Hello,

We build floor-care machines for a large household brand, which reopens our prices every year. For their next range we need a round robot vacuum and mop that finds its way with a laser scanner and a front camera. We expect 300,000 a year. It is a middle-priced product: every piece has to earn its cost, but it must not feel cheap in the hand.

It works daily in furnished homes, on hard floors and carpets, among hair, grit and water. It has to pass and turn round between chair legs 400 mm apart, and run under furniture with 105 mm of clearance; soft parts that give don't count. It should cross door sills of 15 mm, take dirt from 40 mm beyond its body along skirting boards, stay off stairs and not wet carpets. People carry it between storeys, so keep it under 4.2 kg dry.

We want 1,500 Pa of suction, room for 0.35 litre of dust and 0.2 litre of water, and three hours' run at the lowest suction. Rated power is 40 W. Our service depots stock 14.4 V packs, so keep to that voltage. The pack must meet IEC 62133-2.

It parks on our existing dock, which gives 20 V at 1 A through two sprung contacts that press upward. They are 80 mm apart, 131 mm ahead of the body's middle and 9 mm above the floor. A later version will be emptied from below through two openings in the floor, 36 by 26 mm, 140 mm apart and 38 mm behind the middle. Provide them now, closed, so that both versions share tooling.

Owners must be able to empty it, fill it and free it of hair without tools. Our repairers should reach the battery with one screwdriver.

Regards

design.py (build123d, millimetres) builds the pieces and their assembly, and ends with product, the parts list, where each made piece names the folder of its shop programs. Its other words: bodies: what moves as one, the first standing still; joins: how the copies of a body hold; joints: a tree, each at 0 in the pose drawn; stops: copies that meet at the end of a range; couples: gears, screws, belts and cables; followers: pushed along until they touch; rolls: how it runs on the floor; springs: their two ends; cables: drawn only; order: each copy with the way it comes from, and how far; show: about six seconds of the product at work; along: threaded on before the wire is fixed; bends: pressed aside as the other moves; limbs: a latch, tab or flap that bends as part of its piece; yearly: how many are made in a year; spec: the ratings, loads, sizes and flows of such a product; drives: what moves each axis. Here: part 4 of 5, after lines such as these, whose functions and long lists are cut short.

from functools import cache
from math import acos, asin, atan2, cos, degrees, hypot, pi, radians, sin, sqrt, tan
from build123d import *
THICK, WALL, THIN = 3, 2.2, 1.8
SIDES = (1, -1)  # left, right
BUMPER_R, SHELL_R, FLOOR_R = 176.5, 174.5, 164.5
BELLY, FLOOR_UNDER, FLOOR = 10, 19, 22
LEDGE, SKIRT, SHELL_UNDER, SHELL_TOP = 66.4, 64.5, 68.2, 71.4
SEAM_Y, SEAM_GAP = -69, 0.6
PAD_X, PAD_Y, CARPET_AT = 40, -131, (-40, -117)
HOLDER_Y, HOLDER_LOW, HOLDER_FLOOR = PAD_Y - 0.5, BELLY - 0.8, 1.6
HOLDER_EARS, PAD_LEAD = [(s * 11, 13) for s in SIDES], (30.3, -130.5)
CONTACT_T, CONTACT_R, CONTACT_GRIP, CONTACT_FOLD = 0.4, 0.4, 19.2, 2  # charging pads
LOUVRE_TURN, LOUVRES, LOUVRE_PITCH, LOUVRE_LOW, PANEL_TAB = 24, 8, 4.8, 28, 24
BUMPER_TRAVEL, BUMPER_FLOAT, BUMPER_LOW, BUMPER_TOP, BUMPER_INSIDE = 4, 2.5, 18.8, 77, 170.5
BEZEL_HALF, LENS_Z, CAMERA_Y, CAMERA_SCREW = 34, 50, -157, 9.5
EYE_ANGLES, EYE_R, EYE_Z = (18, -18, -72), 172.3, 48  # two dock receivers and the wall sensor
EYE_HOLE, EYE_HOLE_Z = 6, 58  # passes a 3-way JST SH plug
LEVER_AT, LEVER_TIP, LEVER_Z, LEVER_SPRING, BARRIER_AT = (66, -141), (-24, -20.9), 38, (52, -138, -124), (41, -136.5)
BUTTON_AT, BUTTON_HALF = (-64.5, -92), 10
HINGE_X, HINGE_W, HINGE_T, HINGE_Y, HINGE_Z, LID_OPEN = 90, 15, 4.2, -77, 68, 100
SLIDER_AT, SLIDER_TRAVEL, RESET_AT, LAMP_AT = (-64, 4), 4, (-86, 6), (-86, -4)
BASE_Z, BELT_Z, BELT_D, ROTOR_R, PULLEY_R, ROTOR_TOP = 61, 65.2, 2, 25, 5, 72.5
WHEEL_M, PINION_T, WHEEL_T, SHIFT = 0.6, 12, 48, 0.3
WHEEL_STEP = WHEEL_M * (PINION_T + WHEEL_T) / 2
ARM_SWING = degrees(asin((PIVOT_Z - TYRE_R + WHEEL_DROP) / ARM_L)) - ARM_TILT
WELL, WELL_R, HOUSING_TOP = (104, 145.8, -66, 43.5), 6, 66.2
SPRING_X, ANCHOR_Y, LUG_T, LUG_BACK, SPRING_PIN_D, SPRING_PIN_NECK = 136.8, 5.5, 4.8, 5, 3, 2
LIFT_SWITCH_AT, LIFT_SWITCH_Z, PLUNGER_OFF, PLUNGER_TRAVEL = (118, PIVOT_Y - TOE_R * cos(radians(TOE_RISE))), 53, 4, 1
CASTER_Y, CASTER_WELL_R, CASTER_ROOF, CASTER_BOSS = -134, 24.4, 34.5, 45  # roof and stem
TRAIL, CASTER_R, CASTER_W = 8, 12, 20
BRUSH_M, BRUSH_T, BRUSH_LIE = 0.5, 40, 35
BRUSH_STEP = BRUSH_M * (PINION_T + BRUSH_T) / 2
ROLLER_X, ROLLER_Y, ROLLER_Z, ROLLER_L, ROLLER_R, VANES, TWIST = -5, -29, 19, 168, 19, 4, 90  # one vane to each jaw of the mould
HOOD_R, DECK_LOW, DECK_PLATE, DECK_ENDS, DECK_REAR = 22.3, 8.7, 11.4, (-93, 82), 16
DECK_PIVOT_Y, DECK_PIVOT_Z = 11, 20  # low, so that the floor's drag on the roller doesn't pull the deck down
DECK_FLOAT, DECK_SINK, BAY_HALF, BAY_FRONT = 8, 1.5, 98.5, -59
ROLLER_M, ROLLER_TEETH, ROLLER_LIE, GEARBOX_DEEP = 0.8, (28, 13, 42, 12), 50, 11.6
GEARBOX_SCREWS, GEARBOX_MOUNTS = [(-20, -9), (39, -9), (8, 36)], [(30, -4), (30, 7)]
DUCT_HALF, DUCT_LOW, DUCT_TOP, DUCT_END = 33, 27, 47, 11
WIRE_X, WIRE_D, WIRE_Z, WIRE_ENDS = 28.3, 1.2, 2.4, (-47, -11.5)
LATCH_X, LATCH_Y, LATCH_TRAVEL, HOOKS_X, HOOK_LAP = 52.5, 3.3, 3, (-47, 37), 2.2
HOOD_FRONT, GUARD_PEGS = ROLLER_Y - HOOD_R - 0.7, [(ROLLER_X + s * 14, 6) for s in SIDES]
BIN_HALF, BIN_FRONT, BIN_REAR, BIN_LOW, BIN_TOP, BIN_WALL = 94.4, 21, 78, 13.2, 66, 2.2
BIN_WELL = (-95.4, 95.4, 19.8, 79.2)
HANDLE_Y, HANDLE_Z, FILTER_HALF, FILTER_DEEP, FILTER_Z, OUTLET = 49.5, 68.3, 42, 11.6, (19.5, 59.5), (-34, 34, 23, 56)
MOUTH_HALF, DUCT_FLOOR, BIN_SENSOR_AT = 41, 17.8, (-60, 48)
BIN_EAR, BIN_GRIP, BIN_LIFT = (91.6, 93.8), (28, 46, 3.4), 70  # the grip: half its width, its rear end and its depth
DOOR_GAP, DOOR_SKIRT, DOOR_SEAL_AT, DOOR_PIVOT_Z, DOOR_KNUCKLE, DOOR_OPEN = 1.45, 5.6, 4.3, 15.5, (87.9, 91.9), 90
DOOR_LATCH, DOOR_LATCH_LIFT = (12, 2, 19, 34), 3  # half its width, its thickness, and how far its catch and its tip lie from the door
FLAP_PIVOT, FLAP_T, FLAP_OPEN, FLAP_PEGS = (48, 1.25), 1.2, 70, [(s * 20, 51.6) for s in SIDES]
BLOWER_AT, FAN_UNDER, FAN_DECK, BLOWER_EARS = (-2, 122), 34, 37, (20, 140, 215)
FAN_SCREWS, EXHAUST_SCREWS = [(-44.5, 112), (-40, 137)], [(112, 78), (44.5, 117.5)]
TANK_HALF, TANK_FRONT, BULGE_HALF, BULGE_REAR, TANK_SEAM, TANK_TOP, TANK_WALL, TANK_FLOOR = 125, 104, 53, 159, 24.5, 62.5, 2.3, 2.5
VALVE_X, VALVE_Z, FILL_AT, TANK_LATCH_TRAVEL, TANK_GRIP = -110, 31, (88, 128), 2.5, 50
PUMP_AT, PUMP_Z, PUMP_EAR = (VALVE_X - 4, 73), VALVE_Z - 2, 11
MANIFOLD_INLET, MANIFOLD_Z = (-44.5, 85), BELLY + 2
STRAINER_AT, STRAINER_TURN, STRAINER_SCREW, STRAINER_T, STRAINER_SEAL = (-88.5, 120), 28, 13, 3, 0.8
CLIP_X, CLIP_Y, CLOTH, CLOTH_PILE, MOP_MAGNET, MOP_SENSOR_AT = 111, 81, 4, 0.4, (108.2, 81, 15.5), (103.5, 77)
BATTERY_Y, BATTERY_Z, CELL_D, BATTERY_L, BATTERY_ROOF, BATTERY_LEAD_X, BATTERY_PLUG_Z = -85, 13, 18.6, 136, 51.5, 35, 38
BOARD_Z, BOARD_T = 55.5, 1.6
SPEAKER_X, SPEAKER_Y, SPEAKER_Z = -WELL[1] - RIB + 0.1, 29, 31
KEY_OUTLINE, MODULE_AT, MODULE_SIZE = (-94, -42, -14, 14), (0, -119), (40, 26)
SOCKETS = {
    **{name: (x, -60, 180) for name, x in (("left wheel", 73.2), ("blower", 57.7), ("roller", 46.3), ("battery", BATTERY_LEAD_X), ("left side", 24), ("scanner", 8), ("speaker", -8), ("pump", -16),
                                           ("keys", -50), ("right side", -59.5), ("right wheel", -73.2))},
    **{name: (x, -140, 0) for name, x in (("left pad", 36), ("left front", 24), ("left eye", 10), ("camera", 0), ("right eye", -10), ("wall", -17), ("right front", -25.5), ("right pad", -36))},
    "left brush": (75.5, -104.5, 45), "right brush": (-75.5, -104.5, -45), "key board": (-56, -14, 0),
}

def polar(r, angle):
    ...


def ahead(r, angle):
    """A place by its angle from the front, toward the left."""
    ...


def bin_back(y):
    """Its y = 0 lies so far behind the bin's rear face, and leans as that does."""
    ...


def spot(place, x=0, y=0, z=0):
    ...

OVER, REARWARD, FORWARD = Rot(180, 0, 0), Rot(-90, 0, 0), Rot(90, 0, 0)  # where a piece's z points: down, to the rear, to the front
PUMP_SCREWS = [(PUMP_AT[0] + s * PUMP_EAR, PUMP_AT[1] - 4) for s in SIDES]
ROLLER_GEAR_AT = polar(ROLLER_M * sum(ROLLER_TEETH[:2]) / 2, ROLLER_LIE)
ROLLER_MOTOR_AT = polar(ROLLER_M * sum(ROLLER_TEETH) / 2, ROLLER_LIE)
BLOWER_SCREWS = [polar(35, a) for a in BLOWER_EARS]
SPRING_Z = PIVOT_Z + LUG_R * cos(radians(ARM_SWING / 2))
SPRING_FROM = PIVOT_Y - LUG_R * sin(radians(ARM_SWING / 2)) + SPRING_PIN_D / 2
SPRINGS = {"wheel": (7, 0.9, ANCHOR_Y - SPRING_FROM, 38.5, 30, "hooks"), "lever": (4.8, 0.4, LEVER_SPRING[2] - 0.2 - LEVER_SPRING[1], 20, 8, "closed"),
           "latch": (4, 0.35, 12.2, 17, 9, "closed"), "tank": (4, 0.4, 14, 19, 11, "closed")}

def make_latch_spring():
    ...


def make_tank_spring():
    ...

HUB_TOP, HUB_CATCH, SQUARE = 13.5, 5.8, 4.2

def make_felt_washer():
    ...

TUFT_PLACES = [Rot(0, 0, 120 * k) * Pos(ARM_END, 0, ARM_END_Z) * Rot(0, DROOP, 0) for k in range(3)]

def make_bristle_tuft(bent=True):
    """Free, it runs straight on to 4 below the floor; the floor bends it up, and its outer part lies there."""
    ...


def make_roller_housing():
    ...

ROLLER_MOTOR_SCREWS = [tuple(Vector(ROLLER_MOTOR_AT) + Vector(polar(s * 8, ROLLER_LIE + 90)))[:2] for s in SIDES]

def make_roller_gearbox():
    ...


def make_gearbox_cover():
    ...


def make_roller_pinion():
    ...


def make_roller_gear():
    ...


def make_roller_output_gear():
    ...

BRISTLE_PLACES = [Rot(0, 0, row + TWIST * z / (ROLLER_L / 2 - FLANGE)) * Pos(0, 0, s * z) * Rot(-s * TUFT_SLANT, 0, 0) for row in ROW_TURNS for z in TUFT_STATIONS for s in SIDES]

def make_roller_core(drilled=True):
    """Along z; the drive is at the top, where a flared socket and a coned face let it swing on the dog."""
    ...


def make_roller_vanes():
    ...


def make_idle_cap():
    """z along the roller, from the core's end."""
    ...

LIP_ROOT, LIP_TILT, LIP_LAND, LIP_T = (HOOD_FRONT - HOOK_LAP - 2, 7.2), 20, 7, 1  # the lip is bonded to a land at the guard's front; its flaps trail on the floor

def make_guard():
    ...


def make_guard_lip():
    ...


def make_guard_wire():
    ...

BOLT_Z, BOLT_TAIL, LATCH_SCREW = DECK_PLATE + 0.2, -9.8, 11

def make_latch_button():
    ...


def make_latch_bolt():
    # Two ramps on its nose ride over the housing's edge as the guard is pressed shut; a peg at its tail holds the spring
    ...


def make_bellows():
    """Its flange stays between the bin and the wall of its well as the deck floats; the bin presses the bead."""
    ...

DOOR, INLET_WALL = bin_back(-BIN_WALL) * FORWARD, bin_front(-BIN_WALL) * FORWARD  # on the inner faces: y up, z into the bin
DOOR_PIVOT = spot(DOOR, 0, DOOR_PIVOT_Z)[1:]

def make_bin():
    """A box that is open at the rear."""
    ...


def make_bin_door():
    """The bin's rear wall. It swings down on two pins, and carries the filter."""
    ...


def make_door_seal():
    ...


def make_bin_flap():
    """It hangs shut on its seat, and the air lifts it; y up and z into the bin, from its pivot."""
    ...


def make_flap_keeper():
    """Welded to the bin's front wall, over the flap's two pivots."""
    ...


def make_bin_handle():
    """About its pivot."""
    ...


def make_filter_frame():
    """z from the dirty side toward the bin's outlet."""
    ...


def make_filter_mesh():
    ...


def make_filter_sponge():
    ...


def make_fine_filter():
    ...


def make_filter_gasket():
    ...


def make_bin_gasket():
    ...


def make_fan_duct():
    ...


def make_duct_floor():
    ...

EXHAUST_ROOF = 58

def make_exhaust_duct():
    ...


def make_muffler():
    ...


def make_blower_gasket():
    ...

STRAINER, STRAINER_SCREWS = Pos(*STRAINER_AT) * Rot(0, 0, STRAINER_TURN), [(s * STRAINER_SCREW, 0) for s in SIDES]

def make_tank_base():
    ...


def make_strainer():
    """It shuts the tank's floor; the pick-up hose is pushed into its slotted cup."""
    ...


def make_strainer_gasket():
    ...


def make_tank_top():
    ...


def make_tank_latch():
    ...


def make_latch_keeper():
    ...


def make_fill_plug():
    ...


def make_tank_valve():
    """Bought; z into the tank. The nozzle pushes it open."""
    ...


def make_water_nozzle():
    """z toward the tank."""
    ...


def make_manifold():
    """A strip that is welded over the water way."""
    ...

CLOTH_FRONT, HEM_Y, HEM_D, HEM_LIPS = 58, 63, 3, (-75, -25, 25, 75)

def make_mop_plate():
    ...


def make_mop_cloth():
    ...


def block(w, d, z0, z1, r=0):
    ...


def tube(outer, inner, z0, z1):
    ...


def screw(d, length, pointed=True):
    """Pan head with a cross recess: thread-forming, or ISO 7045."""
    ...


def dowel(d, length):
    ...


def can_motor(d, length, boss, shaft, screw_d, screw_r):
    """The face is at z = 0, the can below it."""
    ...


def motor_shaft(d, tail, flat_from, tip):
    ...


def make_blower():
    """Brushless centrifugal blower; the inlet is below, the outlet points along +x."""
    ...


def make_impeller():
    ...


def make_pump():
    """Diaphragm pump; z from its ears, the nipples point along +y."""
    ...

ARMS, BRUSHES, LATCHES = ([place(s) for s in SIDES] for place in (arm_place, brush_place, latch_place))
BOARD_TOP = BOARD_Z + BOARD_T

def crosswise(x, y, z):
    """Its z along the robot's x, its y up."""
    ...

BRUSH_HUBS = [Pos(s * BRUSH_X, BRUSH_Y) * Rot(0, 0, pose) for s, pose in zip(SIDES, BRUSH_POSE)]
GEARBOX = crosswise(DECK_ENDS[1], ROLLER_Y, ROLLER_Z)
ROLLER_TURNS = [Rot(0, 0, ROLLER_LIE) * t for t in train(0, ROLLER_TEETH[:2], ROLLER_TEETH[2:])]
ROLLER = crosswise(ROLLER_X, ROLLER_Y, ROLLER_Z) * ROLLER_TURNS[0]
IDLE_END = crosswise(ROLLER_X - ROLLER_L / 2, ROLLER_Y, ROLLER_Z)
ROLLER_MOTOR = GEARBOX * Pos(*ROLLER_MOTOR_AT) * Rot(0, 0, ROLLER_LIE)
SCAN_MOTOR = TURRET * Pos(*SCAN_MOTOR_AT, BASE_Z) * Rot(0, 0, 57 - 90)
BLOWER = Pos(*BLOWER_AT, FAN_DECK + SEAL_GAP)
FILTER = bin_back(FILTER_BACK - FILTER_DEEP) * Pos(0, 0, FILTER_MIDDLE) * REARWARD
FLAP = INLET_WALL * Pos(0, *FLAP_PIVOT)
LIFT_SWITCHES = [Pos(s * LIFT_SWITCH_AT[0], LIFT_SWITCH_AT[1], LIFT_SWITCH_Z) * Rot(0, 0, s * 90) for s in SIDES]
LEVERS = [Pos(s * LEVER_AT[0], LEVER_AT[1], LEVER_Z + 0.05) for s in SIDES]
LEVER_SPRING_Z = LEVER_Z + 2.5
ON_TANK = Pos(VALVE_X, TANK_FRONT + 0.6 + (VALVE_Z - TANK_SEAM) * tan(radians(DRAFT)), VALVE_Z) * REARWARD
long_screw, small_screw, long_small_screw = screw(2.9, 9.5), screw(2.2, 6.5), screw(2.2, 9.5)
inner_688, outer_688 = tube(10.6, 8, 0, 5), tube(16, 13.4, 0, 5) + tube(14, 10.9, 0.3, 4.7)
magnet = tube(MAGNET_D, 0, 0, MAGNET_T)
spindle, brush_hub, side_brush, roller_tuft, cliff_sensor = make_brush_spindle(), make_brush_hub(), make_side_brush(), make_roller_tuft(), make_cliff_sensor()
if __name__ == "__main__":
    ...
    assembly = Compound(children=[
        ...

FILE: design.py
        *[place * Pos(0, 0, HUB_TOP) * make_felt_washer() for place in BRUSH_HUBS],  # Felt washer
        *[place * brush_hub for place in BRUSH_HUBS],  # Brush hub
        *[place * side_brush for place in BRUSH_HUBS],  # Side brush
        *[place * arm * make_bristle_tuft() for place in BRUSH_HUBS for arm in TUFT_PLACES],  # Bristle tuft

        Location() * make_roller_housing(),  # Roller housing-1
        GEARBOX * make_roller_gearbox(),  # Roller gearbox-1
        GEARBOX * make_gearbox_cover(),  # Gearbox cover-1
        *[GEARBOX * Pos(*at, 2) * long_small_screw for at in GEARBOX_MOUNTS],  # Gearbox screw
        *[GEARBOX * Pos(*at, GEARBOX_DEEP + THIN) * small_screw for at in GEARBOX_SCREWS],  # Gearbox cover screw
        ROLLER_MOTOR * can_motor(27.7, 38, 10, 2.3, 2.5, 8),  # Roller motor-1
        GEARBOX * Pos(*ROLLER_MOTOR_AT) * ROLLER_TURNS[2] * motor_shaft(2.3, -35, 5, 11.2),  # Roller motor shaft-1
        *[GEARBOX * Pos(*at, 2) * screw(2.5, 5, False) for at in ROLLER_MOTOR_SCREWS],  # Roller motor screw
        GEARBOX * Pos(*ROLLER_MOTOR_AT, 7.9) * ROLLER_TURNS[2] * make_roller_pinion(),  # Roller pinion-1
        GEARBOX * Pos(*ROLLER_GEAR_AT, 3.9) * ROLLER_TURNS[1] * make_roller_gear(),  # Roller gear-1
        GEARBOX * Pos(*ROLLER_GEAR_AT, 0.8) * dowel(2, 12),  # Roller gear pin-1
        GEARBOX * ROLLER_TURNS[0] * make_roller_output_gear(),  # Roller output gear-1
        *[place * inner_688 for place in (GEARBOX * Pos(0, 0, -2.3), IDLE_END)],  # Roller bearing inner
        *[place * outer_688 for place in (GEARBOX * Pos(0, 0, -2.3), IDLE_END)],  # Roller bearing outer
        ROLLER * make_roller_core(),  # Roller core-1
        ROLLER * make_roller_vanes(),  # Roller vanes-1
        *[ROLLER * place * roller_tuft for place in BRISTLE_PLACES],  # Roller tuft
        IDLE_END * make_idle_cap(),  # Idle cap-1
        Location() * make_guard(),  # Guard-1
        Pos(ROLLER_X, *LIP_ROOT) * Rot(-LIP_TILT, 0, 0) * Pos(0, 0, -LIP_T) * make_guard_lip(),  # Guard lip-1
        *[Pos(ROLLER_X + s * WIRE_X) * make_guard_wire() for s in SIDES],  # Guard wire
        *[place * make_latch_button() for place in LATCHES],  # Latch button
        *[place * make_latch_bolt() for place in LATCHES],  # Latch bolt
        *[place * Pos(LATCH_SCREW, 0, BOLT_Z + 1.6) * small_screw for place in LATCHES],  # Latch screw
        *[place * crosswise(-22, 0, DECK_LOW + 2.2) * make_latch_spring() for place in LATCHES],  # Latch spring
        Pos(0, DUCT_END, (DUCT_LOW + DUCT_TOP) / 2) * REARWARD * make_bellows(),  # Bellows-1

        Location() * make_bin(),  # Bin-1
        DOOR * make_bin_door(),  # Bin door-1
        DOOR * Pos(0, 0, DOOR_SEAL_AT) * make_door_seal(),  # Door seal-1
        *[crosswise(s * (BIN_HALF - 3.2) - 3, *DOOR_PIVOT) * dowel(2, 6) for s in SIDES],  # Door pin
        FLAP * make_bin_flap(),  # Bin flap-1
        INLET_WALL * make_flap_keeper(),  # Flap keeper-1
        INLET_WALL * Pos(-BIN_SENSOR_AT[0], BIN_SENSOR_AT[1]) * magnet,  # Bin magnet-1
        Pos(0, HANDLE_Y, HANDLE_Z) * make_bin_handle(),  # Bin handle-1
        *[crosswise(s * (BIN_EAR[1] - 3.1) - 3, HANDLE_Y, HANDLE_Z) * dowel(2, 6) for s in SIDES],  # Handle pin
        FILTER * make_filter_frame(),  # Filter frame-1
        FILTER * Pos(0, 0, 1.4) * make_filter_mesh(),  # Filter mesh-1
        FILTER * Pos(0, 0, 1.9) * make_filter_sponge(),  # Filter sponge-1
        FILTER * Pos(0, 0, 4.9) * make_fine_filter(),  # Fine filter-1
        FILTER * Pos(0, 0, FILTER_DEEP) * make_filter_gasket(),  # Filter gasket-1
        bin_back(0) * Pos(0, 0, (OUTLET[2] + OUTLET[3]) / 2) * REARWARD * make_bin_gasket(),  # Bin gasket-1
        Location() * make_fan_duct(),  # Fan duct-1
        Location() * make_duct_floor(),  # Duct floor-1
        Location() * make_exhaust_duct(),  # Exhaust duct-1
        *[Pos(*at, FAN_DECK) * long_screw for at in FAN_SCREWS],  # Duct screw
        *[Pos(*at, FAN_DECK + 2) * screw(2.9, 13) for at in EXHAUST_SCREWS],  # Exhaust screw
        Pos(101, 91.5, EXHAUST_ROOF - 3) * make_muffler(),  # Muffler-1
        Pos(*BLOWER_AT, FAN_DECK) * make_blower_gasket(),  # Blower gasket-1
        BLOWER * make_blower(),  # Blower-1
        BLOWER * make_impeller(),  # Impeller-1
        *[BLOWER * Pos(*at, 2) * small_screw for at in BLOWER_SCREWS],  # Blower screw

        Location() * make_tank_base(),  # Tank base-1
        Location() * make_tank_top(),  # Tank top-1
        Location() * make_tank_latch(),  # Tank latch-1
        Pos(0, 168.5, 40) * make_tank_spring(),  # Tank spring-1
        Pos(0, 0, TANK_TOP) * make_latch_keeper(),  # Latch keeper-1
        Pos(*FILL_AT, TANK_TOP) * make_fill_plug(),  # Fill plug-1
        STRAINER * Pos(0, 0, BELLY) * make_strainer(),  # Strainer-1
        STRAINER * Pos(0, 0, BELLY + STRAINER_T) * make_strainer_gasket(),  # Strainer gasket-1
        *[STRAINER * Pos(*at, BELLY + 1.9) * OVER * small_screw for at in STRAINER_SCREWS],  # Strainer screw
        ON_TANK * make_tank_valve(),  # Tank valve-1
        Pos(VALVE_X, TANK_FRONT, VALVE_Z) * REARWARD * make_water_nozzle(),  # Water nozzle-1
        Pos(*PUMP_AT, PUMP_Z) * make_pump(),  # Pump-1
        *[Pos(*at, PUMP_Z + 1.6) * small_screw for at in PUMP_SCREWS],  # Pump screw
        Pos(0, 0, MANIFOLD_Z) * make_manifold(),  # Manifold-1
        Location() * make_mop_plate(),  # Mop plate-1
        Pos(*MOP_MAGNET) * magnet,  # Mop magnet-1
        Location() * make_mop_cloth(),  # Mop cloth-1
        crosswise(-88, HEM_Y, CLOTH + HEM_D / 2) * tube(HEM_D, 0, 0, 176),  # Hem cord-1
        *[Pos(s * 34, 145, CLOTH) * block(39, 15, 0, 0.6) for s in SIDES],  # Hook tape
    ])


# ---------------------------------------------------------------- the product
def one(*names):
    return [f"{name}-1" for name in names]


def some(name, first, last=None):
    return [f"{name}-{k}" for k in range(first, (last or first) + 1)]


def made(material, finish, *names, **more):
    return {name: {"folder": name.lower().replace(" ", "_"), "material": material, "finish": finish, **more} for name in names}


def bought(what, *names, **more):
    return {name: {"bought": what, **more} for name in names}


def motor(what, name, grams, screw_d, pitch, screw_r):
    threads = [{"male": False, "d": screw_d, "pitch": pitch, "from": [0, s * screw_r, 0], "to": [0, s * screw_r, -4]} for s in SIDES]
    return {**bought(what, name, **STEEL, grams=grams, threads=threads), **bought(what, f"{name} shaft", material="steel", finish="steel")}

def put(names, way=None, travel=40, **more):
    return {"put": [names] if isinstance(names, str) else names, **({"from": way, "travel": travel} if way else {}), **more}


def group(name, *steps):
    return {"group": name, "steps": list(steps)}


def hinge_joint(name, on, at, axis, span=None, **more):
    return {"name": name, "type": "hinge", "on": on, "moves": name, "at": list(at), "axis": axis, **({"range": span} if span else {}), **more}


def slide_joint(name, on, at, axis, travel, **more):
    return {"name": name, "type": "slide", "on": on, "moves": name, "at": list(at), "axis": axis, "range": [0, travel], **more}


def gearing(follows, drive, ratio, *between):
    return {"follows": follows, "drive": drive, "ratio": ratio, "between": list(between)}


UP, DOWN, LEFT, RIGHT, FRONT, REAR = [0, 0, 1], [0, 0, -1], [1, 0, 0], [-1, 0, 0], [0, -1, 0], [0, 1, 0]
BLACK, GREY, DECK_BLACK, GLOSS, SMOKED = "#232325 plastic", "#343436 plastic", "#1c1c1d plastic", "#0e0e10 plastic", "#8d90a6 clear plastic"
POM, SENSOR, STEEL = "acetal (POM)", {"material": "plastic", "finish": "black plastic"}, {"material": "steel", "finish": "zinc steel"}

pieces = {
    **made("PC-ABS", BLACK, "Top shell", "Left panel", "Right panel", "Bumper", "Turret cover", "Lid hinge"),
    **made("ABS", BLACK, "Chassis", "Camera bezel", "Turret collar", "Left arm", "Right arm", "Arm cover", "Left housing", "Right housing", "Wheel hub", "Roller housing",
           "Roller gearbox", "Gearbox cover", "Idle cap", "Scanner base", "Scanner hood", "Reset plunger", "Bin handle", "Filter frame", "Fan duct", "Duct floor", "Exhaust duct", "Manifold", "Water nozzle",
           "Pad holder", "Brush hub", "Bin flap"),
    **made("ABS", GREY, "Bottom cover", "Port blank", "Bumper strip", "Guard", "Turret cap", "Tank latch"),
    **made("ABS", DECK_BLACK, "Lid", "Front panel"),
    **made("ABS", "#a9abae plastic", "Latch button", "Cleaning tool", "Mop plate"),
    **made("ABS", "#d8261c plastic", "Power slider"),
    **made("ABS", "#f0b41e plastic", "Roller core"),
    **made("PC", GLOSS, "Bumper window", "Turret window"),
    **made("PC", GREY, "Start button"),
    **made("PC", "clear", "Camera pane"),
    **made("PC", SMOKED, "Bin", "Bin door", "Flap keeper", "Tank base", "Tank top", "Latch keeper", "Strainer"),
    **made(POM, "white plastic", "Wheel gear", "Brush gear", "Roller gear", "Left lever", "Right lever", "Latch bolt", "Scanner pulley"),
    **made(POM, BLACK, "Scanner rotor", "Brush case", "Brush cover"),
    **made(POM, "#d9d9d6 plastic", "Caster roller"),
    **made("PA6", "#e6dfc8 plastic", "Wheel pinion", "Wheel output gear", "Brush pinion", "Roller pinion", "Roller output gear"),
    **made("PA6", BLACK, "Caster fork"),
    **made("PA6", "#8fcf6a plastic", "Green spindle", folder="brush_spindle"),
    **made("PA6", "#b3262c plastic", "Red spindle", folder="brush_spindle"),
    **made("TPE", "#9a9a98 rubber", "Tyre"),
    **made("TPE", "#f0b41e rubber", "Roller vanes"),
    **made("TPE", "black rubber", "Side brush"),
    **made("rubber EPDM", "black rubber", "Bellows", "Guard lip", "Screw plug", "Strainer gasket"),
    **made("silicone", "#3f6fd0 rubber", "Fill plug"),
    **made("foam", "dark grey foam", "Battery pad", "Bin gasket", "Filter gasket", "Blower gasket", "Filter sponge", "Muffler"),
    **made("felt", "grey felt", "Felt washer"),
    **made("fabric", "white fabric", "Filter mesh"),
    **made("fabric", "#9fd4ee fabric", "Mop cloth"),
    **made("brass C260", "nickel", "Charging pad", set=True),
    **made("aluminium 5052-H32", "aluminium", "Heat spreader"),
    **made("stainless steel 304", "stainless steel", "Guard wire", "Caster stem"),
    **made("spring steel", "steel", "Wheel spring", "Lever spring", "Latch spring", "Tank spring"),
    **made("FR4", "green", "Main board", "Key board"),
    **bought("TAPPING 2.9x9.5", "Cover screw", "Board screw", "Shell screw", "Wheel screw", "Housing screw", "Duct screw", finish="blackened steel"),
    **bought("TAPPING 2.9x13", "Exhaust screw", finish="blackened steel"),
    **bought("TAPPING 2.2x6.5", "Panel screw", "Front screw", "Key board screw", "Strip screw", "Camera screw", "Lever screw", "Arm screw", "Gearbox cover screw", "Latch screw",
             "Pump screw", "Blower screw", "Holder screw", "Strainer screw", finish="blackened steel"),
    **bought("TAPPING 2.2x8", "Turret screw", "Head screw"), **bought("TAPPING 2.2x9.5", "Brush case screw", "Gearbox screw"),
    # The motors' screws are bought with a locking patch, which these names leave out
    **bought("ISO7045 M2x4", "Scanner motor screw", "Brush motor screw"), **bought("ISO7045 M2.5x5", "Roller motor screw"), **bought("ISO7045 M3x5", "Wheel motor screw"),
    **bought("ISO2338 2x14", "Wheel gear pin"), **bought("ISO2338 2x12", "Brush gear pin", "Roller gear pin"), **bought("ISO2338 3x16", "Axle pin"),
    **bought("pin 2 x 6, knurled at one end", "Handle pin", "Door pin", **STEEL, grams=0.15), **bought("plain pin 3 x 28", "Caster axle", **STEEL, grams=1.5),
    **bought("grooved pin with a neck, DIN 1469 3 x 16", "Spring pin", **STEEL, grams=0.85),
    **bought("NYLON M5", "Caster washer"), **bought("DIN6799 4", "Caster clip"), **bought("MAGNET 6x1.5", "Lid magnet", "Bin magnet", "Mop magnet"),
    **bought("large washer 2.4 x 7 x 0.5", "Lever washer", **STEEL, grams=0.1),
    **bought("BEARING 688", "Wheel bearing inner", "Wheel bearing outer", "Roller bearing inner", "Roller bearing outer"),
    **bought("BEARING 6803", "Scanner bearing inner", "Scanner bearing outer"),
    **motor("DC motor 370, 12 V 3.6 W, 5400 rpm, 4 mN m, with Hall encoder", "Wheel motor", 58, 3, 0.5, 8.5),
    **motor("DC motor 385, 14.4 V 14 W, 9800 rpm, 10 mN m", "Roller motor", 75, 2.5, 0.45, 8),
    **motor("DC motor 320, 12 V 1.5 W, 6000 rpm, 1.5 mN m", "Brush motor", 28, 2, 0.4, 8.5),
    **motor("DC motor 300, 5 V 0.4 W, 1500 rpm, 0.9 mN m", "Scanner motor", 20, 2, 0.4, 8.5),
    **bought("brushless blower motor 14.4 V 22 W, 1500 Pa, with driver", "Blower", **SENSOR, grams=105),
    **bought("brushless blower motor 14.4 V 22 W, 1500 Pa, with driver", "Impeller", material="plastic", finish="grey plastic", grams=25),
    **bought("diaphragm water pump 5 V 0.6 W", "Pump", material="plastic", finish="white plastic", grams=18),
    **bought("lithium-ion battery pack 14.4 V 5200 mAh, 4S2P 18650, with protection board and thermistor", "Battery", material="plastic", finish="#2f62b5 plastic", grams=400),
    **bought("blade connector, 3 ways, 10 A", "Battery plug", **SENSOR, grams=1.5),
    **bought("push-open tank valve 7 mm, with spring, O-ring and strainer", "Tank valve", material="plastic", finish="#3f6fd0 plastic", grams=0.4),
    **bought("infrared cliff sensor 3.3 V", "Cliff sensor", material="plastic", finish="#55585c plastic", grams=3),
    **bought("ultrasonic carpet sensor 5 V in a rubber sleeve", "Carpet sensor", material="plastic", finish="grey plastic", grams=4),
    **bought("infrared proximity and dock sensor 3.3 V", "Infrared sensor", **SENSOR, grams=1),
    **bought("slotted light barrier 3.3 V", "Light barrier", **SENSOR, grams=0.8),
    **bought("miniature slotted light barrier 3.3 V", "Angle sensor", **SENSOR, grams=0.1),
    **bought("Hall sensor 3.3 V", "Bin sensor", "Mop sensor", **SENSOR, grams=1),
    **bought("subminiature microswitch 0.1 A", "Lift switch", **SENSOR, grams=1), **bought("subminiature microswitch 0.1 A", "Lift plunger", material="plastic", finish="red plastic"),
    **bought("tactile switch 6 x 6 x 9", "Key switch", "Key stem", **SENSOR, grams=0.2),
    **bought("slide switch SS-12D06, 5 A", "Power switch", "Power switch knob", **SENSOR, grams=1),
    **bought("camera module 3.3 V 0.3 W with microphone", "Camera", material="plastic", finish="#8a8d92 plastic", grams=5),
    **bought("time-of-flight range module 5 V 0.8 W", "Range head", **SENSOR, grams=22),
    **bought("rotary power coil pair 5 V with optical data link", "Fixed coil", "Turning coil", material="copper", finish="copper", grams=2),
    **bought("processor module 5 V 2 W with Wi-Fi", "Processor module", material="plastic", finish="zinc steel", grams=9),
    **bought("adhesive antenna 2.4 GHz", "Antenna", **SENSOR, grams=1),
    **bought("speaker 8 ohm 1 W", "Speaker", **SENSOR, grams=7),
    **bought("round belt, 2 mm cord, 175 long", "Scanner belt", material="rubber", finish="black rubber", grams=0.7),  # stretched to 188
    **bought("foam rubber cord 2 mm", "Door seal", material="foam", finish="dark grey foam", grams=0.7),
    **bought("nylon bristle tuft", "Bristle tuft", material="nylon bristles", finish="#3a3a3c plastic", grams=0.3, flexible=True),
    **bought("nylon bristle tuft with its staple", "Roller tuft", material="nylon bristles", finish="black plastic", grams=0.08),
    **bought("pleated fine dust filter 80 x 37", "Fine filter", material="paper", finish="white paper", grams=6),
    **bought("piping cord 3 mm", "Hem cord", material="fabric", finish="#3fb3e0 fabric", grams=1),
    **bought("self-adhesive hook tape", "Hook tape", material="fabric", finish="white fabric", grams=0.3),
}

roller_tufts = some("Roller tuft", 1, len(BRISTLE_PLACES))
bodies = {
    "chassis": one("Chassis"),
    "bumper": one("Bumper", "Bumper strip", "Camera bezel", "Camera pane", "Camera") + some("Bumper window", 1, 2) + some("Strip screw", 1, 8) + some("Camera screw", 1, 2) + some("Infrared sensor", 1, 3),
    "lid": one("Lid") + some("Lid hinge", 1, 2) + some("Lid magnet", 1, 2),
    "start button": one("Start button", "Key stem"),
    "reset": one("Reset plunger") + some("Key stem", 2),
    "power switch": one("Power slider", "Power switch knob"),
    "scanner": one("Scanner rotor", "Scanner bearing outer", "Turning coil", "Range head", "Scanner hood") + some("Head screw", 1, 2),
    "scanner motor": one("Scanner motor shaft", "Scanner pulley"),
    "caster swivel": one("Caster fork", "Caster axle", "Caster stem", "Caster washer", "Caster clip"),
    "caster roller": one("Caster roller"),
    "roller deck": one("Roller housing", "Roller gearbox", "Gearbox cover", "Roller motor", "Roller gear pin", "Roller bearing outer", "Idle cap", "Guard", "Guard lip", "Bellows")
    + some("Roller bearing inner", 2) + some("Gearbox screw", 1, 2) + some("Gearbox cover screw", 1, 3) + some("Roller motor screw", 1, 2) + some("Guard wire", 1, 2) + some("Latch spring", 1, 2),
    "roller": one("Roller output gear", "Roller bearing inner", "Roller core", "Roller vanes") + some("Roller bearing outer", 2) + roller_tufts,
    "roller gear": one("Roller gear"),
    "roller motor": one("Roller motor shaft", "Roller pinion"),
    "blower": one("Impeller"),
    "bin": one("Bin", "Bin magnet", "Flap keeper"),
    "bin door": one("Bin door", "Door seal", "Filter frame", "Filter mesh", "Filter sponge", "Fine filter", "Filter gasket", "Bin gasket") + some("Door pin", 1, 2),
    "bin flap": one("Bin flap"),
    "bin handle": one("Bin handle") + some("Handle pin", 1, 2),
    "tank": one("Tank base", "Tank top", "Tank spring", "Latch keeper", "Fill plug", "Tank valve", "Strainer", "Strainer gasket", "Mop plate", "Mop magnet", "Mop cloth", "Hem cord")
    + some("Strainer screw", 1, 2) + some("Hook tape", 1, 2),
    "tank latch": one("Tank latch"),
}
joints = [
    slide_joint("bumper", "chassis", (0, -BUMPER_R, 40), REAR, BUMPER_TRAVEL - 0.05),
    hinge_joint("lid", "chassis", (0, HINGE_Y, HINGE_Z), LEFT, [0, LID_OPEN], holds_by="hand"),  # magnets keep it shut, and open it leans past centre
    slide_joint("start button", "chassis", (*BUTTON_AT, BOARD_TOP), DOWN, 0.3),
    slide_joint("reset", "chassis", (*RESET_AT, BOARD_TOP), DOWN, 0.3),
    slide_joint("power switch", "chassis", (*SLIDER_AT, BOARD_TOP), LEFT, SLIDER_TRAVEL),
    hinge_joint("scanner", "chassis", (0, SEAM_Y, BELT_Z), UP),
    hinge_joint("scanner motor", "chassis", spot(SCAN_MOTOR), UP),
    hinge_joint("caster swivel", "chassis", (0, CASTER_Y, CASTER_ROOF), UP),
    hinge_joint("caster roller", "caster swivel", (0, CASTER_Y + TRAIL, CASTER_R), LEFT),
    hinge_joint("roller deck", "chassis", (0, DECK_PIVOT_Y, DECK_PIVOT_Z), RIGHT, [-DECK_SINK, DECK_FLOAT], holds_by="load", lifted=True),  # the floor carries it by the bristles; lifted, it sinks to its stop
    hinge_joint("roller", "roller deck", spot(ROLLER), LEFT),
    hinge_joint("roller gear", "roller deck", spot(GEARBOX, *ROLLER_GEAR_AT), LEFT),
    hinge_joint("roller motor", "roller deck", spot(ROLLER_MOTOR), LEFT),
    hinge_joint("blower", "chassis", spot(BLOWER), UP),
    slide_joint("bin", "chassis", (0, HANDLE_Y, BIN_TOP), UP, BIN_LIFT, comes_out=True, lifts_off=True, after={"lid": LID_OPEN}),
    hinge_joint("bin handle", "bin", (0, HANDLE_Y, HANDLE_Z), RIGHT, [0, 173], holds_by="hand", after={"lid": LID_OPEN}),  # folded to the rear, it lies on the door's latch
    hinge_joint("bin door", "bin", (0, *DOOR_PIVOT), RIGHT, [0, DOOR_OPEN], holds_by="hand", after={"lid": LID_OPEN, "bin": BIN_LIFT, "bin latch": DOOR_LATCH_LIFT}),
    hinge_joint("bin flap", "bin", spot(FLAP), LEFT, [0, FLAP_OPEN], holds_by="load"),
    slide_joint("tank", "chassis", (0, BULGE_REAR, TANK_SEAM), REAR, 120, comes_out=True, after={"tank latch": TANK_LATCH_TRAVEL}),
    slide_joint("tank latch", "tank", (0, 168.5, 50), DOWN, TANK_LATCH_TRAVEL),
]
limbs = [{"name": "bin latch", "of": "Bin door-1", "box": [[-DOOR_LATCH[0] - 1, BIN_TOP - 0.5, 0.5], [DOOR_LATCH[0] + 1, BIN_TOP + 3, DOOR_LATCH[3] + 1]], "at": spot(DOOR, 0, BIN_TOP + 1, 0.5), "axis": RIGHT,
          "range": [0, DOOR_LATCH_LIFT]}]
joins = [
    *[[name, "Chassis-1", "snap"] for name in some("Cliff sensor", 1, 6) + one("Carpet sensor")],
    *[[name, "Chassis-1", "press"] for name in some("Port blank", 1, 2)],
    *[[name, "Chassis-1", "glue"] for name in one("Battery pad", "Speaker", "Water nozzle")],
    *[[name, "Chassis-1", "glue"] for name in one("Battery plug", "Bin sensor", "Mop sensor") + some("Light barrier", 1, 2)],
    *[[name, on, "glue"] for name, on in zip(some("Lid magnet", 1, 4) + one("Bin magnet", "Mop magnet"), one("Lid", "Lid", "Top shell", "Top shell", "Bin", "Mop plate"))],
    *[[f"Charging pad-{n}", f"Pad holder-{n}", "stake"] for n in (1, 2)],
    ["Manifold-1", "Chassis-1", "weld"], ["Duct floor-1", "Fan duct-1", "weld"], ["Blower gasket-1", "Fan duct-1", "glue"],
    ["Antenna-1", "Top shell-1", "glue"], ["Cleaning tool-1", "Top shell-1", "rests"], ["Muffler-1", "Exhaust duct-1", "glue"],
    ["Processor module-1", "Main board-1", "solder"], ["Heat spreader-1", "Processor module-1", "glue"], ["Key switch-1", "Main board-1", "solder"], ["Key switch-2", "Key board-1", "solder"],
    ["Power switch-1", "Key board-1", "solder"], ["Start button-1", "Key stem-1", "press"], ["Reset plunger-1", "Key stem-2", "press"], ["Power slider-1", "Power switch knob-1", "press"],
    *[[name, "Lid-1", "weld"] for name in some("Lid hinge", 1, 2)],
    ["Turret window-1", "Turret collar-1", "glue"], ["Turret cover-1", "Turret window-1", "glue"], ["Turret cap-1", "Turret cover-1", "glue"],
    *[[name, "Turret collar-1", "press"] for name in some("Screw plug", 1, 4)],
    ["Scanner bearing inner-1", "Scanner base-1", "press"], ["Scanner bearing outer-1", "Scanner rotor-1", "press"], ["Fixed coil-1", "Scanner base-1", "glue"], ["Turning coil-1", "Range head-1", "glue"],
    ["Angle sensor-1", "Scanner base-1", "glue"], ["Scanner pulley-1", "Scanner motor shaft-1", "press"],
    *[[name, "Bumper-1", "glue"] for name in some("Bumper window", 1, 2) + some("Infrared sensor", 1, 3) + one("Camera bezel")], ["Camera pane-1", "Camera bezel-1", "glue"],
    ["Caster stem-1", "Caster fork-1", "press"], ["Caster axle-1", "Caster fork-1", "snap"],
    ["Roller pinion-1", "Roller motor shaft-1", "press"], ["Roller gear pin-1", "Roller gearbox-1", "press"], ["Roller bearing outer-1", "Roller gearbox-1", "press"],
    ["Roller bearing inner-1", "Roller output gear-1", "press"], ["Roller bearing outer-2", "Roller core-1", "press"], ["Roller bearing inner-2", "Idle cap-1", "press"],
    ["Roller vanes-1", "Roller core-1", "overmould"],
    *[[name, "Roller core-1", "press"] for name in roller_tufts],
    *[[name, "Guard-1", "glue"] for name in some("Guard wire", 1, 2)],
    ["Guard lip-1", "Guard-1", "glue"], ["Bellows-1", "Roller housing-1", "press"],
    ["Door seal-1", "Bin door-1", "glue"], *[[name, "Bin door-1", "press"] for name in some("Door pin", 1, 2)], ["Filter frame-1", "Bin door-1", "snap"], ["Flap keeper-1", "Bin-1", "weld"],
    ["Filter gasket-1", "Filter frame-1", "glue"], ["Bin gasket-1", "Bin door-1", "glue"], *[[name, "Bin handle-1", "press"] for name in some("Handle pin", 1, 2)],
    ["Tank top-1", "Tank base-1", "weld"], ["Latch keeper-1", "Tank top-1", "weld"], ["Fill plug-1", "Tank top-1", "press"], ["Tank valve-1", "Tank top-1", "glue"],
    ["Mop plate-1", "Tank base-1", "snap"], ["Hem cord-1", "Mop cloth-1", "sew"], ["Hem cord-1", "Mop plate-1", "snap"], *[[name, "Mop plate-1", "glue"] for name in some("Hook tape", 1, 2)],
]
couples = [
    gearing("roller gear", "roller", -ROLLER_TEETH[0] / ROLLER_TEETH[1], "Roller gear-1", "Roller output gear-1"),
    gearing("roller motor", "roller gear", -ROLLER_TEETH[2] / ROLLER_TEETH[3], "Roller pinion-1", "Roller gear-1"),
    {"follows": "scanner motor", "drive": "scanner", "between": ["Scanner pulley-1", "Scanner rotor-1"], "belt": "Scanner belt-1"},
]
stops = [
    {"joint": "bumper", "at": 0, "between": ["Bumper strip-1", "Chassis-1"]}, {"joint": "bumper", "at": BUMPER_TRAVEL - 0.05, "between": ["Bumper-1", "Chassis-1"]},
    {"joint": "lid", "at": 0, "between": ["Lid-1", "Top shell-1"]}, {"joint": "lid", "at": LID_OPEN, "between": ["Lid hinge-1", "Front panel-1"]},
    {"joint": "roller deck", "at": -DECK_SINK, "between": ["Roller housing-1", "Chassis-1"]}, {"joint": "roller deck", "at": DECK_FLOAT, "between": ["Roller gearbox-1", "Top shell-1"]},
    {"joint": "bin door", "at": 0, "between": ["Bin door-1", "Bin-1"]}, {"joint": "bin flap", "at": 0, "between": ["Bin flap-1", "Bin-1"]},
    {"joint": "tank latch", "at": 0, "between": ["Tank latch-1", "Latch keeper-1"]}, {"joint": "tank latch", "at": TANK_LATCH_TRAVEL, "between": ["Tank latch-1", "Tank top-1"]},
]
springs = [{"copy": "Tank spring-1", "from": ["tank", [0, 168.5, 40]], "to": ["tank latch", [0, 168.5, 40 + SPRINGS["tank"][2]]]}]
drives = [
    {"joint": "roller", "by": ["Roller motor-1", "Roller motor shaft-1"], "rated": 0.06, "peak": 0.15, "speed": 7800},
    {"joint": "scanner", "by": ["Scanner motor-1", "Scanner motor shaft-1"], "rated": 0.004, "peak": 0.01, "speed": 1800},
    {"joint": "blower", "by": ["Blower-1", "Impeller-1"], "rated": 0.009, "peak": 0.015, "speed": 108000},
]
followers, modules = [], []

for n, side, hand, arm, brush, latch in zip((1, 2), SIDES, ("left", "right"), ARMS, BRUSHES, LATCHES):
    own = lambda *names: [f"{name}-{n}" for name in names]
    share = lambda name, count: some(name, count * (n - 1) + 1, count * n)
    case, housing, lever = (f"{hand.title()} {name}-1" for name in ("arm", "housing", "lever"))
    spindle_copy = ("Green spindle-1", "Red spindle-1")[n - 1]
    wheel_gears, brush_gears, outward, inward = share("Wheel gear", 2), share("Brush gear", 2), [side, 0, 0], [-side, 0, 0]
    bodies |= {
        f"{hand} arm": [case] + own("Arm cover", "Wheel motor", "Axle pin", "Spring pin", "Wheel bearing outer") + share("Arm screw", 3) + share("Wheel motor screw", 2) + share("Wheel gear pin", 2),
        f"{hand} wheel": own("Wheel output gear", "Wheel bearing inner", "Wheel hub", "Tyre", "Wheel screw"),
        f"{hand} wheel gear 1": wheel_gears[:1], f"{hand} wheel gear 2": wheel_gears[1:], f"{hand} wheel motor": own("Wheel motor shaft", "Wheel pinion"),
        f"{hand} brush": [spindle_copy] + own("Brush hub", "Side brush", "Felt washer") + share("Bristle tuft", 3),
        f"{hand} brush gear 1": brush_gears[:1], f"{hand} brush gear 2": brush_gears[1:], f"{hand} brush motor": own("Brush motor shaft", "Brush pinion"),
        f"{hand} lever": [lever], f"{hand} latch": own("Latch button", "Latch bolt", "Latch screw"), f"{hand} lift plunger": own("Lift plunger"),
    }
    joints += [
        hinge_joint(f"{hand} arm", "chassis", spot(arm), RIGHT, [0, round(ARM_SWING, 1)], lifted=True),
        *[hinge_joint(f"{hand} {name}", f"{hand} arm", spot(arm, k * WHEEL_STEP), LEFT) for k, name in enumerate(("wheel motor", "wheel gear 1", "wheel gear 2", "wheel"))],
        *[hinge_joint(f"{hand} {name}", "chassis", spot(brush, k * BRUSH_STEP), [0, 0, -side]) for k, name in enumerate(("brush", "brush gear 1", "brush gear 2", "brush motor"))],
        hinge_joint(f"{hand} lever", "chassis", spot(LEVERS[n - 1]), [0, 0, -side], [0, 9]),
        slide_joint(f"{hand} latch", "roller deck", spot(latch, z=DECK_LOW), inward, LATCH_TRAVEL),
        slide_joint(f"{hand} lift plunger", "chassis", spot(LIFT_SWITCHES[n - 1], 0, -PLUNGER_OFF), UP, PLUNGER_TRAVEL),
    ]
    couples += [
        gearing(f"{hand} wheel gear 2", f"{hand} wheel", -WHEEL_T / PINION_T, wheel_gears[1], *own("Wheel output gear")),
        gearing(f"{hand} wheel gear 1", f"{hand} wheel gear 2", -WHEEL_T / PINION_T, *wheel_gears),
        gearing(f"{hand} wheel motor", f"{hand} wheel gear 1", -WHEEL_T / PINION_T, *own("Wheel pinion"), wheel_gears[0]),
        gearing(f"{hand} brush gear 1", f"{hand} brush", -BRUSH_T / PINION_T, brush_gears[0], spindle_copy),
        gearing(f"{hand} brush gear 2", f"{hand} brush gear 1", -BRUSH_T / PINION_T, *brush_gears[::-1]),
        gearing(f"{hand} brush motor", f"{hand} brush gear 2", -BRUSH_T / PINION_T, *own("Brush pinion"), brush_gears[1]),
    ]
    joins += [
        own("Wheel pinion", "Wheel motor shaft") + ["press"], own("Wheel bearing inner", "Wheel output gear") + ["press"], own("Axle pin", "Arm cover") + ["press"], own("Tyre", "Wheel hub") + ["overmould"],
        *[[name, case, "press"] for name in own("Wheel bearing outer", "Spring pin") + share("Wheel gear pin", 2)],
        own("Brush pinion", "Brush motor shaft") + ["press"], *[[name, *own("Brush case"), "press"] for name in share("Brush gear pin", 2)],
        own("Brush hub") + [spindle_copy, "snap"], own("Side brush", "Brush hub") + ["overmould"], *[[*own("Side brush"), name, "overmould"] for name in share("Bristle tuft", 3)],
    ]
    stops += [{"joint": f"{hand} arm", "at": at, "between": [case, housing]} for at in (0, round(ARM_SWING, 1))]
    stops += [{"joint": f"{hand} latch", "at": at, "between": own("Latch button") + ["Guard-1"]} for at in (0, LATCH_TRAVEL)]
    followers += [{"joint": f"{hand} lever", "between": [lever, "Bumper-1"], "toward": -1}, {"joint": f"{hand} lift plunger", "between": own("Lift plunger") + [case], "toward": -1}]
    springs += [
        {"copy": f"Wheel spring-{n}", "from": ["chassis", [side * SPRING_X, ANCHOR_Y, SPRING_Z]], "to": [f"{hand} arm", [side * SPRING_X, SPRING_FROM, SPRING_Z]]},
        {"copy": f"Lever spring-{n}", "from": ["chassis", [side * LEVER_SPRING[0], LEVER_SPRING[2] - 0.2, LEVER_SPRING_Z]], "to": [f"{hand} lever", [side * LEVER_SPRING[0], LEVER_SPRING[1], LEVER_SPRING_Z]]},
        {"copy": f"Latch spring-{n}", "from": ["roller deck", spot(latch, -22, 0, DECK_LOW + 2.2)], "to": [f"{hand} latch", spot(latch, BOLT_TAIL, 0, DECK_LOW + 2.2)]},
    ]
    drives += [
        {"joint": f"{hand} wheel", "by": own("Wheel motor", "Wheel motor shaft"), "rated": 0.2, "peak": 0.6, "speed": 506},
        {"joint": f"{hand} brush", "by": own("Brush motor", "Brush motor shaft"), "rated": 0.04, "peak": 0.1, "speed": 960},
    ]
    modules += [
        group(f"{hand} tyre", put(own("Wheel hub")), put(own("Tyre"), in_place="poured")),
        group(f"{hand} arm cover", put(own("Arm cover")), put(own("Axle pin"), inward)),
        group(f"{hand} wheel module", put(case), put(own("Wheel bearing outer", "Wheel bearing inner"), inward), put(share("Wheel gear pin", 2) + own("Spring pin"), outward), put(own("Wheel motor", "Wheel motor shaft"), inward, 60),
              put(share("Wheel motor screw", 2), outward), put(own("Wheel output gear"), outward), put(wheel_gears[1], outward), put(wheel_gears[0], outward), put(own("Wheel pinion"), outward),
              put(f"@{hand} arm cover", outward), put(share("Arm screw", 3), outward), put(f"@{hand} tyre", inward), put(own("Wheel screw"), inward)),
        group(f"{hand} brush motor", put(own("Brush cover")), put(own("Brush motor", "Brush motor shaft"), UP), put(share("Brush motor screw", 2), DOWN), put(own("Brush pinion"), DOWN)),
        group(f"{hand} brush drive", put(own("Brush case")), put(share("Brush gear pin", 2), UP), put(spindle_copy, UP), put(brush_gears[0], UP), put(brush_gears[1], UP), put(f"@{hand} brush motor", UP)),
        group(f"{hand} side brush", put(own("Brush hub")), put(own("Side brush"), in_place="poured"), put(share("Bristle tuft", 3), in_place="poured")),
        group(f"{hand} pad", put(own("Pad holder")), put(own("Charging pad"), DOWN)),
    ]

tufting = [put(roller_tufts[k:k + 2], [round(v, 3) for v in (ROLLER * BRISTLE_PLACES[k]).x_axis.direction], 15) for k in range(0, len(roller_tufts), 2)]
order = modules + [
    group("caster wheel", put("Caster roller-1"), put("Caster axle-1", LEFT)),
    group("caster", put("Caster fork-1"), put("Caster stem-1", UP), put("@caster wheel", DOWN), put("Caster washer-1", UP)),
    group("idle cap", put("Idle cap-1"), put(["Roller bearing inner-2", "Roller bearing outer-2"], LEFT)),
    group("roller", put("Roller core-1"), put("Roller vanes-1", in_place="poured"), *tufting, put("@idle cap", RIGHT)),
    group("guard", put("Guard-1"), put("Guard lip-1", DOWN), put(some("Guard wire", 1, 2), DOWN), put(some("Latch button", 1, 2), DOWN)),
    group("roller drive", put("Roller gearbox-1"), put(one("Roller bearing outer", "Roller bearing inner"), RIGHT), put("Roller gear pin-1", LEFT), put(one("Roller motor", "Roller motor shaft"), RIGHT, 60),
          put(some("Roller motor screw", 1, 2), LEFT), put("Roller output gear-1", LEFT)),
    group("roller deck", put("Roller housing-1"), put("@roller", DOWN, 60),
          put("@guard", turn={"at": [0, HOOD_FRONT - 0.3, DECK_LOW + 1.65], "axis": RIGHT, "angle": 2.5}, path=[[0, -HOOK_LAP - 0.15, 0], [0, 0, -30]]), put(some("Latch bolt", 1, 2), UP, 70),
          put(some("Latch screw", 1, 2), UP, 60), put(some("Latch spring", 1, 2), path=[[0, 0, 8], [0, 30, 0]]), put("@roller drive", LEFT, 60), put(some("Gearbox screw", 1, 2), LEFT),
          put("Roller gear-1", LEFT), put("Roller pinion-1", LEFT), put("Gearbox cover-1", LEFT), put(some("Gearbox cover screw", 1, 3), LEFT), put("Bellows-1", REAR)),
    group("scanner head", put("Range head-1"), put("Turning coil-1", DOWN)),
    group("scanner rotor", put("Scanner rotor-1"), put(one("Scanner bearing outer", "Scanner bearing inner"), DOWN), put("@scanner head", UP), put("Scanner hood-1", UP), put(some("Head screw", 1, 2), UP)),
    group("scanner", put("Scanner base-1"), put(one("Fixed coil", "Angle sensor"), UP), put(one("Scanner motor", "Scanner motor shaft"), DOWN), put(some("Scanner motor screw", 1, 2), UP),
          put("Scanner pulley-1", UP), put("@scanner rotor", UP), put("Scanner belt-1", in_place="wound")),
    group("turret", put("Turret collar-1"), put("Turret window-1", UP), put("Turret cover-1", UP), put("Turret cap-1", UP)),
    group("key board", put("Key board-1"), put(one("Power switch", "Power switch knob"), UP), put(["Key switch-2", "Key stem-2"], UP), put("Reset plunger-1", UP)),
    group("main board", put("Main board-1"), put("Processor module-1", UP), put("Heat spreader-1", UP), put(one("Key switch", "Key stem"), UP)),
    group("lid", put("Lid-1"), put(some("Lid hinge", 1, 2) + some("Lid magnet", 1, 2), DOWN)),
    group("top", put("Top shell-1"), put(some("Lid magnet", 3, 4), UP), put("Antenna-1", DOWN), put("@key board", DOWN), put(some("Key board screw", 1, 2), DOWN), put("Power slider-1", UP), put("@scanner", DOWN, 60), put("@turret", UP),
          put(some("Turret screw", 1, 4), UP), put(some("Screw plug", 1, 4), UP), put("Cleaning tool-1", UP), put("@lid", UP), put("Front panel-1", UP), put(some("Front screw", 1, 6), DOWN)),
    group("camera", put("Camera bezel-1"), put("Camera pane-1", FRONT), put("Camera-1", REAR), put(some("Camera screw", 1, 2), REAR)),
    group("bumper", put("Bumper-1"), put(some("Infrared sensor", 1, 2), FRONT), put("Infrared sensor-3", RIGHT), put("@camera", FRONT), put("Bumper window-1", [0.74, -0.67, 0]), put("Bumper window-2", [-0.74, -0.67, 0])),
    group("filter", put("Filter frame-1"), put("Filter mesh-1", REAR), put("Filter sponge-1", REAR), put("Fine filter-1", REAR), put("Filter gasket-1", REAR)),
    group("bin door", put("Bin door-1"), put("Door seal-1", FRONT), put("Bin gasket-1", REAR), put("@filter", FRONT)),
    group("fan duct", put("Fan duct-1"), put("Duct floor-1", DOWN)),
    group("bin", put("Bin-1"), put(one("Bin flap", "Bin magnet"), REAR, 70), put("Flap keeper-1", REAR, 70), put("@bin door", REAR, 50), put("Door pin-1", LEFT), put("Door pin-2", RIGHT), put("Bin handle-1", UP),
          put("Handle pin-1", LEFT), put("Handle pin-2", RIGHT)),
    group("tank", put("Tank base-1"), put("Strainer gasket-1", DOWN), put("Strainer-1", DOWN), put(some("Strainer screw", 1, 2), DOWN), put("Tank top-1", UP, 60),
          put("Tank valve-1", FRONT), put("Fill plug-1", UP), put("Tank spring-1", UP), put("Tank latch-1", UP), put("Latch keeper-1", UP)),
    group("cloth", put("Mop cloth-1"), put("Hem cord-1", UP)),
    group("mop", put("Mop plate-1"), put("Mop magnet-1", UP), put(some("Hook tape", 1, 2), DOWN), put("@cloth", DOWN)),
    group("exhaust", put("Exhaust duct-1"), put("Muffler-1", DOWN)),
    put("Chassis-1"),
    put(some("Port blank", 1, 2) + some("Cliff sensor", 1, 6) + some("Light barrier", 1, 2) + one("Carpet sensor", "Manifold", "Water nozzle", "Mop sensor", "Battery plug"), UP, 70),
    put("@left pad", DOWN), put("@right pad", DOWN), put(some("Holder screw", 1, 4), DOWN), put("Speaker-1", UP, 70), put("@caster", DOWN, 60), put("Caster clip-1", FRONT, 15),
    put(one("Left lever", "Right lever"), UP), put(some("Lever washer", 1, 2), UP), put(some("Lever screw", 1, 2), UP), put(some("Lever spring", 1, 2), UP),
    put("@left brush drive", UP, 70), put("@right brush drive", UP, 70), put(some("Brush case screw", 1, 4), UP, 60),
    put("@roller deck", UP, 80), put("Bin sensor-1", UP), put("@left wheel module", UP, 80), put("@right wheel module", UP, 80), put(one("Left housing", "Right housing"), UP), put(some("Housing screw", 1, 6), UP),
    put(some("Wheel spring", 1, 2) + some("Lift switch", 1, 2) + some("Lift plunger", 1, 2), UP),
    put("@fan duct", UP, 70), put("Blower gasket-1", UP), put(one("Blower", "Impeller"), UP), put(some("Blower screw", 1, 3), UP), put("@exhaust", UP), put(some("Duct screw", 1, 2) + some("Exhaust screw", 1, 2), UP),
    put("Pump-1", UP, 60), put(some("Pump screw", 1, 2), UP, 60), put("Left panel-1", [*polar(1, LOUVRE_TURN), 0]), put("Right panel-1", [*polar(1, 180 - LOUVRE_TURN), 0]), put(some("Panel screw", 1, 4), UP, 60),
    put("@main board", UP), put(some("Board screw", 1, 4), UP), put("Start button-1", UP), put("@bin", UP, 70), put("@tank", REAR, 120), put("@top", UP, 60), put(some("Shell screw", 1, 6), DOWN, 70),
    put("@bumper", FRONT, 190), put("Bumper strip-1", DOWN), put(some("Strip screw", 1, 8), DOWN), put("Battery pad-1", DOWN, 60), put("Battery-1", DOWN, 60), put("Bottom cover-1", DOWN),
    put(some("Cover screw", 1, 8), DOWN), put(some("Felt washer", 1, 2), DOWN), put("@left side brush", DOWN), put("@right side brush", DOWN), put("@mop", DOWN),
]

#   Battery 14.4 V: 3.6 A with every drive at its rating, 5.9 A at peak. It slides onto a 10 A blade connector in its well; JST VH plug (10 A), 8 A fuse, a 45 A P-channel main switch.
#     The red slider opens that switch, and so stops every drive.
#   Dock 20 V, 1 A: each pad on a lead with its own PH plug. A charger chip, which needs no controller, gives the pack 0.83 A and then 16.8 V; it trickles a flat pack and watches the thermistor.
#   5 V, 3 A step-down, fed by diodes from the switched battery or the dock: processor module, scanner, pump and carpet sensor. 3.3 V, 1 A regulator: controller, gyro, encoders, camera and the other sensors.
#   Wheel motors, 0.3 A: a DRV8870 bridge each, which spares the gears by a limit of 0.9 A, and brakes by shorting; one PH plug (2 A) with the encoder and the lift switch.
#   Roller motor 1 A, 2 A at peak, brush motors 0.1 A, pump 0.12 A, scanner motor 0.08 A: a 5 A low-side switch and a diode each. Shunts show a jam of the roller or a brush; each brush also has a 0.2 A resettable fuse.
#     No lead fits the socket of another kind of motor: the roller has a PH plug (2 A), the brushes GH plugs (1 A), the pump a PicoBlade plug (1 A).
#   Blower 1.5 A: its own driver, on a PH plug with speed command and speed signal. The controller slows it to hold 40 W in all.
#   Cliff, carpet, bumper, wall, dock, bin, mop and angle sensors, and the keys: inputs of the controller, by SH plugs. Camera, range head, speaker and antenna: the processor module, whose 5 V serial line reaches the controller through a divider.
#   The leads of the top and of the bumper have loops of 100 and more, so that they are plugged in while these are held off the chassis.
def cable(d, finish, *corners):
    """Straight runs between corners (x, y, z, and the body if it isn't the chassis), joined by bends of just over three diameters' radius."""
    points, bodies_at = [Vector(c[:3]) for c in corners], [c[3] if len(c) > 3 else "chassis" for c in corners]
    ways = [(b - a).normalized() for a, b in zip(points, points[1:])]
    through = [(bodies_at[0], points[0], ways[0])]
    for body, corner, before, after in zip(bodies_at[1:], points[1:], ways, ways[1:]):
        reach = 3.05 * d * tan(radians(before.get_angle(after)) / 2)
        through += [(body, corner - before * reach, before), (body, corner + after * reach, after)]
    through.append((bodies_at[-1], points[-1], ways[-1]))
    return {"d": d, "finish": finish, "through": [[body, [round(v, 2) for v in at], [round(v, 3) for v in way]] for body, at, way in through]}


def plug(name, lead, beside=0):
    """A socket's mouth, and the corner `lead` in front of it."""
    x, y, turn = SOCKETS[name]
    place = Pos(x, y, BOARD_TOP + 1.8) * Rot(0, 0, turn)
    return spot(place, beside), spot(place, beside, -lead)


def drop(x, y, z, to):
    return (x, y, z), (x, y, to)


RED_LEAD, BLACK_LEAD, WHITE_LEAD, BLUE_LEAD, HOSE = "red plastic", "black plastic", "white plastic", "blue plastic", "clear silicone"
CHANNEL, SENSOR_TOP, PLUG_Z = WELL[0] - 4.4, FLOOR + 5, BOARD_TOP + 1.8  # the channel runs between the bin's well and a wheel housing
roller_tags = [spot(ROLLER_MOTOR, s * 10.85, 0, -39.2) for s in SIDES]
scanner_tags = [spot(SCAN_MOTOR, s * 9.2, 0, -10.9) for s in SIDES]

LOOP_Y, UNDER_BOARD, UNDER_BOARD_Y = 2, BOARD_Z - 3, -112  # where the loops lie: over the roller's duct, and under the main board


def front_loop(name, aside):
    """From a socket on the board's front edge: back under the board, and forward again."""
    mouth, corner = plug(name, 4.5)
    x, y, _ = corner
    return mouth, corner, (x, y, UNDER_BOARD), (x, UNDER_BOARD_Y, UNDER_BOARD), (x + aside, UNDER_BOARD_Y, UNDER_BOARD), (x + aside, -150, UNDER_BOARD)


def on_bumper(*corners):
    return [(*at, "bumper") for at in corners]


wall_y = ahead(171.4, EYE_ANGLES[2])[1]
cables = [
    *[cable(d, finish, *plug("battery", 9, 3.96 * k), (BATTERY_LEAD_X - 2.5 * k, -51, 46.5), (BATTERY_LEAD_X - 2.5 * k, BATTERY_Y + CELL_D + 5, 46.5))
      for d, finish, k in ((1.9, RED_LEAD, -1), (1, WHITE_LEAD, 0), (1.9, BLACK_LEAD, 1))],
    *[cable(1.4, finish, *plug(name, 6), (s * 36, -146, 49), *drop(s * PAD_LEAD[0], PAD_LEAD[1], 49, HOLDER_LOW + HOLDER_FLOOR + CONTACT_T))
      for s, name, finish in zip(SIDES, ("left pad", "right pad"), (RED_LEAD, BLACK_LEAD))],
    cable(2.4, BLACK_LEAD, *plug("blower", 6), (62, -47, 63.5), (72, -40, 63.5), (CHANNEL, -40, 63.5), (CHANNEL, 94, 63.5), (50, 98, 63.5), (34, 107, 63), (23, 111, 59.3), (BLOWER_AT[0] + 15, 111, 59.3)),
    cable(1.2, RED_LEAD, *plug("roller", 6, -1), (47.3, -46, 52), (37, -22, 54), (38, -8, 59, "roller deck"), (*roller_tags[0], "roller deck")),
    cable(1.2, BLACK_LEAD, *plug("roller", 6, 1), (45.3, -47, 50), (37, -30, 51), (38, -17, 48, "roller deck"), (*roller_tags[1], "roller deck")),
    cable(1.2, WHITE_LEAD, *plug("scanner", 62, 2), (-2, LOOP_Y, PLUG_Z), *drop(-2, SEAM_Y - 3, PLUG_Z, 66.4)),
    cable(1, BLUE_LEAD, *plug("scanner", 62, -2.4), (19, LOOP_Y, PLUG_Z), *drop(19, SEAM_Y + 1.85, PLUG_Z, BASE_Z + 2.6)),
    cable(1, RED_LEAD, *plug("scanner", 65, 0.5), (7.5, LOOP_Y + 3, 52.4), (2, -45, 51), scanner_tags[0]),
    cable(1, BLACK_LEAD, *plug("scanner", 67, -0.8), (8.8, LOOP_Y + 5, 52.4), (-4, -36, 51), (-25, -43, 48.5), scanner_tags[1]),
    *[cable(1.2, finish, *plug("keys", 10, -s), (-52 + s, -39 + s, 63.5), (-92 + s, -39 + s, 63.5), (-92 + s, -27 - s, 63.5), *plug("key board", 13 + s, s)[::-1]) for s, finish in zip(SIDES, (WHITE_LEAD, BLACK_LEAD))],
    cable(1.2, BLUE_LEAD, *plug("right side", 6, -2), (-58, -44, 50.5), (-60, 0, 50.5), (-60, BIN_WELL[2] - 5.75, 50.5)),
    cable(1.4, RED_LEAD, *plug("pump", 24), (-22, -30, 54), (-CHANNEL, -30, 53.7), (-CHANNEL, 54, 53.7), *drop(PUMP_AT[0], PUMP_AT[1] - 12, 53.7, PUMP_Z + 9)),
    cable(1.4, WHITE_LEAD, *plug("speaker", 26), (-16, -27, 55.5), (-CHANNEL, -27, 55.5), (-CHANNEL, 48.5, 55.5), (-150.5, 48.5, 55.5), *drop(-150.5, SPEAKER_Y, 55.5, 39.5)),
    cable(1.2, BLUE_LEAD, *plug("left side", 20, 2), (34, -38, 56), (CHANNEL, -38, 55.5), (CHANNEL, 54, 55.5), *drop(*MOP_SENSOR_AT, 55.5, FLOOR + 3)),
    cable(1.2, BLUE_LEAD, *plug("right front", 6, 2), (-23.5, -146, 46), (-23.5, -122, 46), *drop(*CARPET_AT, 46, FLOOR + 4)),
    cable(0.6, WHITE_LEAD, *front_loop("camera", 4), (4, CAMERA_Y + 1.2, UNDER_BOARD + 0.1, "bumper")),
    cable(0.8, BLUE_LEAD, *front_loop("wall", -5), *on_bumper((-32, -160, 63), *[(*ahead(169.3, -a), 63) for a in (20, 28, 36, 44, 52)], (*ahead(164, -64), EYE_HOLE_Z), (-155.5, wall_y, EYE_HOLE_Z),
                                                              *drop(-165.3, wall_y, EYE_HOLE_Z, 55))),
    cable(1.1, BLACK_LEAD, (MODULE_AT[0] + 18, -112, BOARD_TOP + 2.4), (46, -112, BOARD_TOP + 2.4), (52, -100, 65), (50, -45, 66), (44, 8, 66), (56, 8, 66), (56, -26, SHELL_UNDER - 0.9)),
    cable(3.4, HOSE, (VALVE_X, TANK_FRONT - 7, VALVE_Z), (VALVE_X, PUMP_AT[1] + 16, VALVE_Z)),
    cable(3.4, HOSE, (PUMP_AT[0] - 4, PUMP_AT[1] + 16, VALVE_Z), (PUMP_AT[0] - 4, 99.5, VALVE_Z), (PUMP_AT[0] - 4, 99.5, 52), (-88, 92, 52), (-66, MANIFOLD_INLET[1], 32),
          *drop(*MANIFOLD_INLET, 32, MANIFOLD_Z + 9)),
    cable(3.4, HOSE, *[(*at, "tank") for at in ((VALVE_X, TANK_FRONT + 8.7, VALVE_Z), (VALVE_X, 126.5, VALVE_Z), *drop(*STRAINER_AT, 27, BELLY + STRAINER_T + 1.5))]),
]
